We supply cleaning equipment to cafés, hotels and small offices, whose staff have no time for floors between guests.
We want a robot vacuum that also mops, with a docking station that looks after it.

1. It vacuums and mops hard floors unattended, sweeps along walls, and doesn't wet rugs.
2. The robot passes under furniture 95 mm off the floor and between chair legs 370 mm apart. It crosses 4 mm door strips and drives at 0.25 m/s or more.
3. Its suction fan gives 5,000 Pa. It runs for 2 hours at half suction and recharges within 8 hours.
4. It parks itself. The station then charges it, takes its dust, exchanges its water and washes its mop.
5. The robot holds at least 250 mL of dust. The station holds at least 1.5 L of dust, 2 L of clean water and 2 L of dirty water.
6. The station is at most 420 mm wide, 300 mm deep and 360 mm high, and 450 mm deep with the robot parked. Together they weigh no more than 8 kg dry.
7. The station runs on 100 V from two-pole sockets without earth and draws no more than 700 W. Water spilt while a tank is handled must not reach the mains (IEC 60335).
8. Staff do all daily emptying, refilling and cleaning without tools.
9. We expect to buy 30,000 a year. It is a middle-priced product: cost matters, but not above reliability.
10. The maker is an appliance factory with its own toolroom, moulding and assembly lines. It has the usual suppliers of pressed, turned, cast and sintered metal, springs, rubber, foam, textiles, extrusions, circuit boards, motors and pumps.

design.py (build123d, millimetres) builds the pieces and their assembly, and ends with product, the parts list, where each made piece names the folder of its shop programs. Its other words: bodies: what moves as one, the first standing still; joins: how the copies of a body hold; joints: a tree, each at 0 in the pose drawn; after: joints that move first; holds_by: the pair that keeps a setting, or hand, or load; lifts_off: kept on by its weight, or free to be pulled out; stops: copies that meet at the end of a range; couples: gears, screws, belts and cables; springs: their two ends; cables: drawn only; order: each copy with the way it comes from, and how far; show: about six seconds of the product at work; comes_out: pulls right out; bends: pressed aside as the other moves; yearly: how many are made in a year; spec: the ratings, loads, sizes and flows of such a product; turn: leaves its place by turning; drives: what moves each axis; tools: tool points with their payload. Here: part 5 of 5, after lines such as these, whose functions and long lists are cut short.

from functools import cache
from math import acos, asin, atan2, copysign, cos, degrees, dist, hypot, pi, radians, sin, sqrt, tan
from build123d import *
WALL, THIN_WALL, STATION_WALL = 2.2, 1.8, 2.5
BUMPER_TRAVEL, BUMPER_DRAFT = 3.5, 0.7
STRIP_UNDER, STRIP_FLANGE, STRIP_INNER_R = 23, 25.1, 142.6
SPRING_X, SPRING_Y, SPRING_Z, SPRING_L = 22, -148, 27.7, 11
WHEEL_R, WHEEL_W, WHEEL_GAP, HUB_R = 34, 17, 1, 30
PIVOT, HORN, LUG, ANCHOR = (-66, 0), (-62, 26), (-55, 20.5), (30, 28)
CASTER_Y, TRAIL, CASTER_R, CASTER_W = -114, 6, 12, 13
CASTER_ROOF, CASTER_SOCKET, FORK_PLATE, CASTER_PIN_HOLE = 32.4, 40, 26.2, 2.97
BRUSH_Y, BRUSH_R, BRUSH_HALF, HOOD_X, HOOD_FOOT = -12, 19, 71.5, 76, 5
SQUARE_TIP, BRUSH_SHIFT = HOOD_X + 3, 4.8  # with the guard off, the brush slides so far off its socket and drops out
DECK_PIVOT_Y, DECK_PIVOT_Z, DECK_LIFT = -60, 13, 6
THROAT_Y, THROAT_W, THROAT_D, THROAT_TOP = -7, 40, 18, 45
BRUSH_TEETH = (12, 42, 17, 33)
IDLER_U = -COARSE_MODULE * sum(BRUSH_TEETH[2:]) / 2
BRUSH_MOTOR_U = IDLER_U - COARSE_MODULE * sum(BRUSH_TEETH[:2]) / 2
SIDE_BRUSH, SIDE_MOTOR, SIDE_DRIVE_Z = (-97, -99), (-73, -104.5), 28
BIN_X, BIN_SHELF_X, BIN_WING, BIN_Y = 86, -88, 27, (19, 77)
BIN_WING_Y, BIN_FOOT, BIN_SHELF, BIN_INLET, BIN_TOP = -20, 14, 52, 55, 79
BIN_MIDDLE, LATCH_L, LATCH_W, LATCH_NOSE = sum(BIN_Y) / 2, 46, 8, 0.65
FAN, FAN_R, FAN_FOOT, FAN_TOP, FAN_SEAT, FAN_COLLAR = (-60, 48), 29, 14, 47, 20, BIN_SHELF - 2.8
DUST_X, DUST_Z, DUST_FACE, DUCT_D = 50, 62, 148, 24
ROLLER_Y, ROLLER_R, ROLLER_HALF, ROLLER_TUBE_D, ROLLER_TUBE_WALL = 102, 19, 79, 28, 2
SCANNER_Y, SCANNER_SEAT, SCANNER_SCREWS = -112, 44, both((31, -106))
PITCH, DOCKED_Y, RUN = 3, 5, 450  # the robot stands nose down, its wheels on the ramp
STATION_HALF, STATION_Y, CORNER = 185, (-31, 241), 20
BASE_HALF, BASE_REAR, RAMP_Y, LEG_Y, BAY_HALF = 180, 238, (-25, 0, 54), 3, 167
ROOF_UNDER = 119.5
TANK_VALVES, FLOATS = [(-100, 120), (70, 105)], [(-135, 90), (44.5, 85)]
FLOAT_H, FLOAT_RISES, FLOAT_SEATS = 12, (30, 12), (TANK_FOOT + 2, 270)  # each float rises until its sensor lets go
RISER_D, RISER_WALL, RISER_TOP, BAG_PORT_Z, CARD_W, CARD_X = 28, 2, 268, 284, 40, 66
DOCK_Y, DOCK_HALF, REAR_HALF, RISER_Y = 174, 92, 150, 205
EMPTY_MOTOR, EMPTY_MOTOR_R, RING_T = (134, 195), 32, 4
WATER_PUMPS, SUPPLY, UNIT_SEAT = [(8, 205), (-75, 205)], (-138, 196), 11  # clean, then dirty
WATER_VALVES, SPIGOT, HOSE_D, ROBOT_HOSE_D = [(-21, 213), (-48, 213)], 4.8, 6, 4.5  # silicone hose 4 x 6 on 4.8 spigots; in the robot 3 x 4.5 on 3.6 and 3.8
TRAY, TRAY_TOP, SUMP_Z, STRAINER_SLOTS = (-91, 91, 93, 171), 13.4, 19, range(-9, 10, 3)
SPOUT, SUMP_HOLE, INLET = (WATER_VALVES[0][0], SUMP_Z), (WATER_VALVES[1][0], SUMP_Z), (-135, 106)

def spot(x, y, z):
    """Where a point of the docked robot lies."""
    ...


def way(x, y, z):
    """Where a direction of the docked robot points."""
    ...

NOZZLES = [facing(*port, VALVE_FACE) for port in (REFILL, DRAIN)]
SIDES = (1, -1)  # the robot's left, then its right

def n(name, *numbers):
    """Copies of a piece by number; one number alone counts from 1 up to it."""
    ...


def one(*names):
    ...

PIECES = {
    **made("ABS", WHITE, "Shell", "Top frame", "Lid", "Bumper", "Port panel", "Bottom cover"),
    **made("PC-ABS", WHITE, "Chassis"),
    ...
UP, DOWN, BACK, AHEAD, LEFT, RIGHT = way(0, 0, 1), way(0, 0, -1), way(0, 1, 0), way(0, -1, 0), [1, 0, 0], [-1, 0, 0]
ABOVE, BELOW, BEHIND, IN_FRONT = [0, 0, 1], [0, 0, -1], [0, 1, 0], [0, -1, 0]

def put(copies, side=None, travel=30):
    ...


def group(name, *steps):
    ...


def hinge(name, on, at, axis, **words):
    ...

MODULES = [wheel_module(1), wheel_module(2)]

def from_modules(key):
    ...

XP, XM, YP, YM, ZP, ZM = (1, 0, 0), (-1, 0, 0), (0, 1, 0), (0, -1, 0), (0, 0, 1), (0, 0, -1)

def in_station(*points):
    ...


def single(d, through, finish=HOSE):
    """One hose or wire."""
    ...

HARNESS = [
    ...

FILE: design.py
    *[single(HOSE_D, in_station((px + s * 11, py + 11, 50, ZP), (px + s * 11, py + 11, 68, ZP), ((px + s * 11 + x) / 2, y + 4, 89, (-s, 0, 0)), (x, y + 4.5, 68, ZM), (x, y + 4.5, 55, ZM)))
      for (px, py), (x, y), s in zip(WATER_PUMPS, WATER_VALVES, SIDES)],
    *[single(HOSE_D, in_station((x, y - 4.5, 55, ZP), *bends, (nozzle[0], DOCK_Y + STATION_WALL + 6, nozzle[1], YM)))
      for (x, y), nozzle, bends in zip(WATER_VALVES, NOZZLES, ([], [(-38, 201, 71, (1, -0.6, 0)), (-26, 194, 56, ZM)]))],
    single(HOSE_D, in_station((SPOUT[0], WATER_VALVES[0][1] - 15, SUMP_Z, YM), (SPOUT[0], DOCK_Y + STATION_WALL + 6, SUMP_Z, YM))),
    single(HOSE_D, in_station((SUMP_HOLE[0], WATER_VALVES[1][1] - 15, SUMP_Z, YM), (SUMP_HOLE[0], DOCK_Y, SUMP_Z, YM), (SUMP_HOLE[0], TRAY[3] - 8, STATION_WALL + THIN_WALL + 1, ZM))),
]

ROBOT_BODY = [
    *one("Chassis", "Top frame", "Lid", "Rim trim", "Button bezel", "Key plate", "Keypad", "Bottom cover", "Port panel", "Dock receiver", "Side brush gearmotor", "Dust bin", "Inlet flap", "Bin lid", "Filter", "Fan", "Fan seal", "Fan pad",
         "Exhaust duct", "Emptying flap", "Mop gearmotor", "Mop end block", "Roller cap", "Roller bearing outer", "Insert", "Thumb screw", "Drip gasket", "Tank floor", "Water tank", "Soiled tank", "Wiper", "Robot pump",
         "Battery", "Battery pad", "Main board", "Button board", "Board shield", "Scanner", "3D sensor", "Sensor window", "Speaker", "Carpet sensor"),
    *[copy for name in ("Port panel screw", "Charging stud", "Port valve", "Bumper spring", "Bumper switch", "Bumper switch lever", "Side drive screw", "Mop block screw", "Mop motor screw", "Tank floor screw", "Pump screw",
                        "Button board screw", "Scanner screw", "3D sensor screw", "Speaker screw") for copy in n(name, 2)],
    *[copy for name in ("Lid magnet", "Frame magnet", "Guide washer", "Guide screw", "Bumper switch screw", "Board screw") for copy in n(name, 4)],
    *n("Top screw", 6), *n("Bottom screw", 6), *n("Fan screw", 3), *n("Drop sensor", 5), *n("Sensor screw", 6), *MODULES[0]["bodies"]["robot"], *MODULES[1]["bodies"]["robot"],
]


# The way out of the bay: travel, and the degrees by which the tail stands up as the mop rides over the tray's rim and down the ramp
WAY_OUT = [(0, PITCH), (10, PITCH), (40, PITCH), (65, PITCH), (100, 1.8), (157, 1.4), (195, 0)]


def at_work(travel, tail, turns, bump=0, back=False):
    """Off the ramp, the springs keep the wheels on the floor."""
    roll, covered = degrees(travel / WHEEL_R), 2 * RUN - travel if back else travel
    drop = degrees(asin((TRAIL - CASTER_Y) * sin(radians(tail)) / -PIVOT[0])) if travel > -RAMP_Y[0] else 0
    return {"travel.slide": travel, "travel.turn": PITCH - tail, "left wheel": roll, "right wheel": roll, "caster": 360 if back else 180 if travel else 0, "caster wheel": -degrees(covered / CASTER_R), "left arm": drop, "right arm": drop, "bumper": bump,
            "main brush": -720 * turns, "side brush": 360 * turns, "mop roller": 360 * turns, "fan": 1440 * turns, "scanner": 3 * covered}


product = {
    "name": "Slim vacuuming and mopping robot with service station",
    "yearly": 30000,
    "pieces": PIECES,
    "bodies": {
        "station": [],
        **{name: copies for module in MODULES for name, copies in module["bodies"].items()},
        "robot": ROBOT_BODY,
        "bumper": [*one("Bumper", "Rim strip"), *n("Bumper screw", 4)],
        "caster": one("Caster fork", "Caster stem", "Caster pin", "Caster clip"),
        "caster wheel": one("Caster wheel"),
        "brush deck": [*one("Brush housing", "Brush guard", "Bellows", "Brush gear case", "Brush gear cover", "Brush motor", "Idler pin", "Drive bearing outer", "End bearing outer", "Brush end cap"),
                       *n("Brush motor screw", 2), *n("Brush cover screw", 4), *n("Brush drive screw", 2)],
        "main brush": [*one("Brush gear", "Brush tube", "Brush sleeve", "Brush drive plug", "Brush idle plug", "Drive bearing inner", "End bearing inner"), *n("Brush pin", 2)],
        "brush idler": one("Brush idler"),
        "brush rotor": one("Brush rotor", "Brush pinion"),
        "side brush": [*one("Side brush shaft", "Side brush hub", "Side brush screw"), *n("Bristle tuft", 2)],
        "mop roller": one("Mop shaft", "Roller tube", "Roller sleeve", "Roller drive plug", "Roller bush", "Roller idle plug", "Roller bearing inner"),
        "fan": one("Impeller"),
        "scanner": one("Scanner head"),
        "emptying fan": one("Emptying impeller"),
        "clean float": ["Float-1"],
        "dirty float": ["Float-2"],
    },
    "joins": [
        *from_modules("joins"),
        # The clean tanks' seams and the grip are ultrasonic welds, drawn without their energy directors
        *[[*one(a, b), how] for a, b, how in (
            ("Rim trim", "Top frame", "glue"), ("Button bezel", "Top frame", "glue"), ("Sensor window", "3D sensor", "glue"), ("Dock receiver", "Port panel", "glue"),
            ("Caster stem", "Caster fork", "press"), ("Caster pin", "Caster fork", "press"), ("Caster clip", "Caster stem", "snap"),
            ("Brush guard", "Brush housing", "snap"), ("Bellows", "Brush housing", "press"), ("Brush pinion", "Brush rotor", "press"), ("Idler pin", "Brush gear case", "press"),
            ("Drive bearing outer", "Brush gear case", "glue"), ("Drive bearing inner", "Brush gear", "press"), ("Brush pin", "Brush gear", "press"), ("End bearing outer", "Brush end cap", "press"),
            ("Brush sleeve", "Brush tube", "glue"), ("Brush drive plug", "Brush tube", "glue"), ("Brush idle plug", "Brush tube", "glue"),
            ("Inlet flap", "Dust bin", "glue"), ("Bin lid", "Dust bin", "snap"), ("Dust bin", "Chassis", "rests"), ("Bin lid", "Top frame", "snap"), ("Exhaust duct", "Fan", "glue"), ("Fan seal", "Fan", "glue"), ("Fan pad", "Chassis", "glue"), ("Emptying flap", "Port panel", "press"),
            ("Roller sleeve", "Roller tube", "glue"), ("Roller drive plug", "Roller tube", "glue"), ("Roller bush", "Roller tube", "glue"), ("Roller idle plug", "Roller tube", "glue"), ("Roller bearing outer", "Roller cap", "glue"), ("Insert", "Chassis", "press"),
            ("Roller bearing inner", "Roller idle plug", "press"), ("Water tank", "Tank floor", "weld"), ("Soiled tank", "Chassis", "snap"), ("Wiper", "Soiled tank", "rests"),
            ("Battery pad", "Battery", "glue"),
            ("Clean tank lid", "Clean tank", "weld"), ("Fill cap", "Clean tank lid", "snap"), ("Dirty tank lid", "Dirty tank", "snap"), ("Tank grip", "Dirty tank", "weld"),
            ("Clean tank", "Inner frame", "rests"), ("Dirty tank", "Inner frame", "rests"), ("Bag lid seal", "Bag box", "glue"), ("Bag lid", "Bag lid seal", "rests"), ("Dust bag", "Bag box", "rests"), ("Motor filter", "Bag box", "rests"),
            ("Dust elbow", "Dock panel", "glue"), ("Port seal", "Dock panel", "press"), ("Beacon", "Dock panel", "glue"), ("Mains inlet", "Rear cover", "snap"),
            ("Dust riser", "Bag box", "glue"), ("Bag holder", "Dust riser", "glue"), ("Conduit", "Base", "glue"), ("Wash tray", "Base", "rests"), ("Strainer", "Wash tray", "rests"),
        )],
        ["Brush pin-2", "Brush idle plug-1", "press"], ["End bearing inner-1", "Brush pin-2", "press"], ["Port valve-1", "Port panel-1", "glue"], ["Port valve-2", "Soiled tank-1", "glue"],
        ["Tank valve-1", "Clean tank-1", "glue"], ["Tank valve-2", "Dirty tank-1", "glue"],
        *[[copy, f"{host}-1", how] for name, count, host, how in (
            ("Lid magnet", 4, "Lid", "glue"), ("Frame magnet", 4, "Top frame", "glue"),
            ("Charging stud", 2, "Port panel", "press"), ("Bristle tuft", 2, "Side brush hub", "glue"),
            ("Foot", 4, "Base", "glue"), ("Nozzle", 2, "Dock panel", "press"), ("Spring contact", 2, "Dock panel", "glue"), ("Tank socket", 2, "Inner frame", "glue"),
        ) for copy in n(name, count)],
        *[[a, b, "magnet"] for a, b in zip(n("Lid magnet", 4), n("Frame magnet", 4))],
    ],
    "joints": [
        # The robot is free on the floor and only stands in the bay; this joint is its way out, and its levelling about the caster as it leaves the ramp
        {"name": "travel", "type": "turn-slide", "on": "station", "moves": "robot", "at": spot(0, CASTER_Y - TRAIL, CASTER_R), "axis": IN_FRONT, "about": RIGHT,
         "range": {"slide": [0, RUN], "turn": [0, PITCH]}, "after": {"travel.slide": RUN}, "comes_out": True, "lifts_off": True},
        *from_modules("joints"),
        # The bumper also yields half a millimetre sideways in its slots
        {"name": "bumper", "type": "slide", "on": "robot", "moves": "bumper", "at": spot(0, -STRIP_INNER_R, STRIP_FLANGE), "axis": BACK, "range": [0, BUMPER_TRAVEL]},
        hinge("caster", "robot", spot(0, CASTER_Y, CASTER_ROOF + 4), UP),
        hinge("caster wheel", "caster", spot(0, CASTER_Y - TRAIL, CASTER_R), LEFT),
        hinge("brush deck", "robot", spot(0, DECK_PIVOT_Y, DECK_PIVOT_Z), LEFT, range=[0, DECK_LIFT]),
        *[hinge(name, "brush deck", spot(HOOD_X + w, BRUSH_Y, BRUSH_R - u), LEFT) for name, u, w in (("main brush", 0, 3), ("brush idler", IDLER_U, 10), ("brush rotor", BRUSH_MOTOR_U, -10))],
        hinge("side brush", "robot", spot(*SIDE_BRUSH, SIDE_DRIVE_Z + 5), UP),
        hinge("mop roller", "robot", spot(0, ROLLER_Y, ROLLER_R), LEFT),
        hinge("fan", "robot", spot(*FAN, FAN_SEAT), UP),
        hinge("scanner", "robot", spot(0, SCANNER_Y, SCANNER_SEAT + 12), UP),
        hinge("emptying fan", "station", [*EMPTY_MOTOR, ROOF_UNDER - 40], ABOVE),
        *[{"name": name, "type": "slide", "on": "station", "moves": name, "at": [*at, z + FLOAT_H / 2], "axis": ABOVE, "range": [0, rise], "holds_by": "load"} for name, at, z, rise in zip(("clean float", "dirty float"), FLOATS, FLOAT_SEATS, FLOAT_RISES)],
    ],
    "stops": [
        *from_modules("stops"),
        *[{"joint": "bumper", "at": at, "between": one("Rim strip", "Chassis")} for at in (0, BUMPER_TRAVEL)],
        *[{"joint": "brush deck", "at": at, "between": one("Brush housing", meets)} for at, meets in ((0, "Bottom cover"), (DECK_LIFT, "Chassis"))],
        *[{"joint": f"{tank} float", "at": at, "between": [f"Float-{k}", meets]} for k, tank in enumerate(("clean", "dirty"), 1) for at, meets in ((0, f"{tank.title()} tank-1"), (FLOAT_RISES[k - 1], f"Float washer-{k}"))],
    ],
    "couples": [
        *from_modules("couples"),
        {"follows": "brush idler", "drive": "main brush", "ratio": -BRUSH_TEETH[3] / BRUSH_TEETH[2], "between": one("Brush idler", "Brush gear")},
        {"follows": "brush rotor", "drive": "brush idler", "ratio": -BRUSH_TEETH[1] / BRUSH_TEETH[0], "between": one("Brush pinion", "Brush idler")},
    ],
    "springs": [
        *from_modules("springs"),
        *[{"copy": f"Bumper spring-{k + 1}", "from": ["bumper", spot(s * SPRING_X, SPRING_Y, SPRING_Z)], "to": ["robot", spot(s * SPRING_X, SPRING_Y + SPRING_L, SPRING_Z)]} for k, s in enumerate(SIDES)],
    ],
    "bends": [one("Bellows", "Dust bin"), *[[lever, "Rim strip-1"] for lever in n("Bumper switch lever", 2)], *from_modules("bends"),
              *[[nozzle, valve] for nozzle, valve in zip(n("Nozzle", 2), n("Port valve", 2))]],
    "drives": [
        *from_modules("drives"),
        {"joint": "main brush", "by": one("Brush motor", "Brush rotor"), "rated": 0.06, "peak": 0.25, "speed": 7500},
        {"joint": "side brush", "by": one("Side brush gearmotor", "Side brush shaft"), "rated": 0.03, "peak": 0.12, "speed": 1080},
        {"joint": "mop roller", "by": one("Mop gearmotor", "Mop shaft"), "rated": 0.2, "peak": 0.6, "speed": 1200},
        {"joint": "fan", "by": one("Fan", "Impeller"), "rated": 0.008, "peak": 0.014, "speed": 204000},
        {"joint": "scanner", "by": one("Scanner", "Scanner head"), "rated": 0.002, "peak": 0.006, "speed": 2160},
        {"joint": "emptying fan", "by": one("Emptying motor", "Emptying impeller"), "rated": 0.075, "peak": 0.12, "speed": 360000},
    ],
    "tools": [{"on": "Dust bin-1", "at": spot(BIN_WING, BIN_MIDDLE, BIN_SHELF), "payload_kg": 0.2}],
    "cables": [cable for run in HARNESS for cable in run],
    "order": [
        *from_modules("order"),
        group("caster", put("Caster fork-1"), put("Caster stem-1", DOWN, 45), put("Caster wheel-1", DOWN), put("Caster pin-1", LEFT)),

        group("brush", put("Brush tube-1"), put("Brush sleeve-1", LEFT, 150), put("Brush drive plug-1", LEFT), put("Brush idle plug-1", RIGHT), put("Brush pin-2", RIGHT),
              put(one("End bearing inner", "End bearing outer"), RIGHT), put("Brush end cap-1", RIGHT)),
        group("brush drive", put("Brush gear case-1"), put(one("Drive bearing inner", "Drive bearing outer"), LEFT), put("Idler pin-1", LEFT), put(one("Brush motor", "Brush rotor"), RIGHT), put(n("Brush motor screw", 2), LEFT),
              put("Brush gear-1", LEFT), put("Brush pin-1", LEFT), put("Brush idler-1", LEFT), put("Brush pinion-1", LEFT), put("Brush gear cover-1", LEFT), put(n("Brush cover screw", 4), LEFT)),
        group("brush deck", put("Brush housing-1"), put("@brush drive", LEFT, 50), put(n("Brush drive screw", 2), UP, 45), put("Bellows-1", UP, 40)),
        group("roller", put("Roller tube-1"), put("Roller sleeve-1", LEFT, 170), put("Roller drive plug-1", LEFT, 70), put("Roller bush-1", LEFT), put("Roller idle plug-1", RIGHT), put(one("Roller bearing inner", "Roller bearing outer"), RIGHT),
              put("Roller cap-1", RIGHT)),
        group("mop drive", put("Mop end block-1"), put(one("Mop gearmotor", "Mop shaft"), RIGHT), put(n("Mop motor screw", 2), LEFT)),
        group("side brush", put("Side brush hub-1"), put(n("Bristle tuft", 2), DOWN)),
        group("water module", put("Tank floor-1"), put("Water tank-1", UP), put("Robot pump-1", UP, 40), put(n("Pump screw", 2), UP, 40)),
        group("soiled tank", put("Soiled tank-1"), put("Port valve-2", BACK), put("Wiper-1", UP)),
        group("blower", put(one("Fan", "Impeller")), put("Exhaust duct-1", RIGHT)),
        group("ports", put("Port panel-1"), put([*n("Charging stud", 2), "Port valve-1"], BACK), put(one("Dock receiver", "Emptying flap"), AHEAD)),
        group("eye", put("3D sensor-1"), put("Sensor window-1", AHEAD)),
        group("top", put("Top frame-1"), put(n("Frame magnet", 4), UP), put("Keypad-1", UP), put("Key plate-1", UP), put("Button bezel-1", UP), put("Rim trim-1", UP), put("Button board-1", DOWN, 70), put(n("Button board screw", 2), DOWN, 70)),
        group("bin", put("Dust bin-1"), put("Inlet flap-1", UP, 40), put("Filter-1", UP, 70), put("Bin lid-1", UP, 60)),
        group("lid", put("Lid-1"), put(n("Lid magnet", 4), DOWN)),
        group("pack", put("Battery-1"), put("Battery pad-1", UP)),
        group("robot", put("Chassis-1"), put("Insert-1", DOWN), put("@caster", DOWN, 45), {"put": ["Caster clip-1"], "path": [[-9, 0, 0], way(0, 0, 50)]},
              put([*n("Drop sensor", 5), *one("Carpet sensor", "Fan pad", "Drip gasket")], UP, 80), put(n("Sensor screw", 6), UP, 80),
              put("@blower", UP, 80), put(n("Fan screw", 3), UP, 80), put("Fan seal-1", UP, 50),
              put(one("Side brush gearmotor", "Side brush shaft"), UP, 70), put("Speaker-1", UP, 70), put([*n("Side drive screw", 2), *n("Speaker screw", 2)], UP, 70),
              *[put([f"Bumper switch-{k}", f"Bumper switch lever-{k}"], UP, 60) for k in (1, 2)], put(n("Bumper switch screw", 4), UP, 60),
              put("@left wheel module", UP, 90), put("@right wheel module", UP, 90), put(n("Wheel box screw", 4), UP, 70),
              put("@water module", UP, 80), put(n("Tank floor screw", 2), UP, 50), put("@ports", UP, 50), put(n("Port panel screw", 2), UP, 50),
              put("@eye", UP, 50), put(one("Scanner", "Scanner head"), UP, 50), put([*n("3D sensor screw", 2), *n("Scanner screw", 2)], UP, 50),
              put("Main board-1", UP, 40), put("Board shield-1", UP, 40), put(n("Board screw", 4), UP, 40),
              put("@brush deck", DOWN, 80), put("@pack", DOWN, 50), put("Bottom cover-1", DOWN), put(n("Bottom screw", 6), DOWN),
              {"put": ["@brush"], "path": [[-BRUSH_SHIFT, 0, 0], way(0, 0, -45)]}, put("Brush guard-1", DOWN),
              put("@mop drive", DOWN, 45), put(n("Mop block screw", 2), DOWN), put("@roller", RIGHT, 240), put("Thumb screw-1", DOWN), put("@soiled tank", BACK, 60),
              put(n("Bumper spring", 2), DOWN, 40), put("Rim strip-1", DOWN, 45), put(n("Guide washer", 4), DOWN), put(n("Guide screw", 4), DOWN), put("Bumper-1", UP, 70), put(n("Bumper screw", 4), DOWN),
              put("@side brush", DOWN), put("Side brush screw-1", DOWN), put("@top", UP, 70), put(n("Top screw", 6), UP, 80), put("@bin", UP, 80), put("@lid", UP)),
        group("dock", put("Dock panel-1"), put([*n("Spring contact", 2), *n("Nozzle", 2), "Port seal-1"], IN_FRONT, 40), put(one("Beacon", "Dust elbow"), BEHIND)),
        group("rear", put("Rear cover-1"), put("Mains inlet-1", BEHIND)),
        group("frame", put("Inner frame-1"), put([*n("Tank socket", 2), "Level sensor-1"], BELOW), put("Level sensor-2", BELOW, 150), put(n("Level sensor screw", 2), BELOW, 150)),
        # The tower is plumbed and wired before its shell goes on; the ends that hang from it are joined through the open back.
        group("tower", put("Bay roof-1"), put("Station board-1", ABOVE), put(n("Station board screw", 4), ABOVE), put("Bag box gasket-1", ABOVE), put("Bag box-1", ABOVE), put(n("Bag box screw", 3), ABOVE, 210),
              put("Dust riser-1", ABOVE, 200), put("Bag holder-1", ABOVE, 70), put("@frame", ABOVE, 190), put(n("Well screw", 6), ABOVE, 190), put("Shell-1", ABOVE, 210), put(n("Shell screw", 6), BELOW, 190)),
        group("clean tank", put("Clean tank-1"), put(one("Tank valve", "Float"), ABOVE, 180), put("Float washer-1", ABOVE, 160), put("Float screw-1", ABOVE, 160), put("Clean tank lid-1", ABOVE), put("Fill cap-1", ABOVE)),
        group("dirty tank", put("Dirty tank-1"), put(["Tank valve-2", "Float-2"], ABOVE, 180), put("Float washer-2", ABOVE, 160), put("Float screw-2", ABOVE, 160), put("Tank grip-1", IN_FRONT), put("Dirty tank lid-1", ABOVE)),
        group("tray", put("Wash tray-1"), put("Strainer-1", ABOVE)),
        put("Base-1"), put(n("Foot", 4), BELOW), put("@tray", ABOVE, 130), put([*n("Station pump", 2), *n("Water valve", 2), *one("Power supply", "Motor ring")], ABOVE, 130), put(n("Unit screw", 8), ABOVE, 130),
        put(one("Emptying motor", "Emptying impeller"), ABOVE, 130), put("Motor ring-2", ABOVE), put("@dock", ABOVE, 130), put("Conduit-1", ABOVE), put("@tower", ABOVE, 70), put(n("Roof screw", 4), BELOW, 80),
        put("@rear", BEHIND), put(n("Rear cover screw", 4), BEHIND), put("Motor filter-1", ABOVE, 200), put("Dust bag-1", ABOVE, 200), put("Bag lid seal-1", ABOVE), put("Bag lid-1", ABOVE),
        put("@clean tank", ABOVE, 190), put("@dirty tank", ABOVE, 190), put("@robot", IN_FRONT, 230),
    ],
    "show": [
        *[{"move": at_work(*to, 0), "seconds": (to[0] - start[0]) / 150, "steady": True} for start, to in zip(WAY_OUT, WAY_OUT[1:])],
        {"move": at_work(RUN, 0, 3), "seconds": 1.4, "steady": True},
        {"move": at_work(RUN, 0, 3.5, bump=BUMPER_TRAVEL), "seconds": 0.3, "steady": True},
        {"move": at_work(*WAY_OUT[-1], 6, back=True), "seconds": 1.4, "steady": True},
        *[{"move": at_work(*to, 6, back=True), "seconds": (start[0] - to[0]) / 150, "steady": True} for start, to in zip(WAY_OUT[::-1], WAY_OUT[-2::-1])],
        {"move": {"emptying fan": 1440, "mop roller": 360 * 7}, "seconds": 0.5, "steady": True},
    ],
    "spec": {
        "size": [2 * STATION_HALF, None, 320], "grams": 7100, "volts": 100, "watts": 700, "run_hours": 2,
        "flows": [
            {"of": "air", "bar": 0.05, "in": spot(0, THROAT_Y, THROAT_TOP - 4), "out": spot(0, THROAT_Y, BIN_INLET - 3), "bore": 16},  # as far as the inlet flap, which is drawn shut
            {"of": "air", "bar": 0.2, "in": spot(DUST_X, BIN_Y[1] + 6, DUST_Z), "out": [CARD_X - 1, RISER_Y, BAG_PORT_Z], "bore": 16},
        ],
    },
}
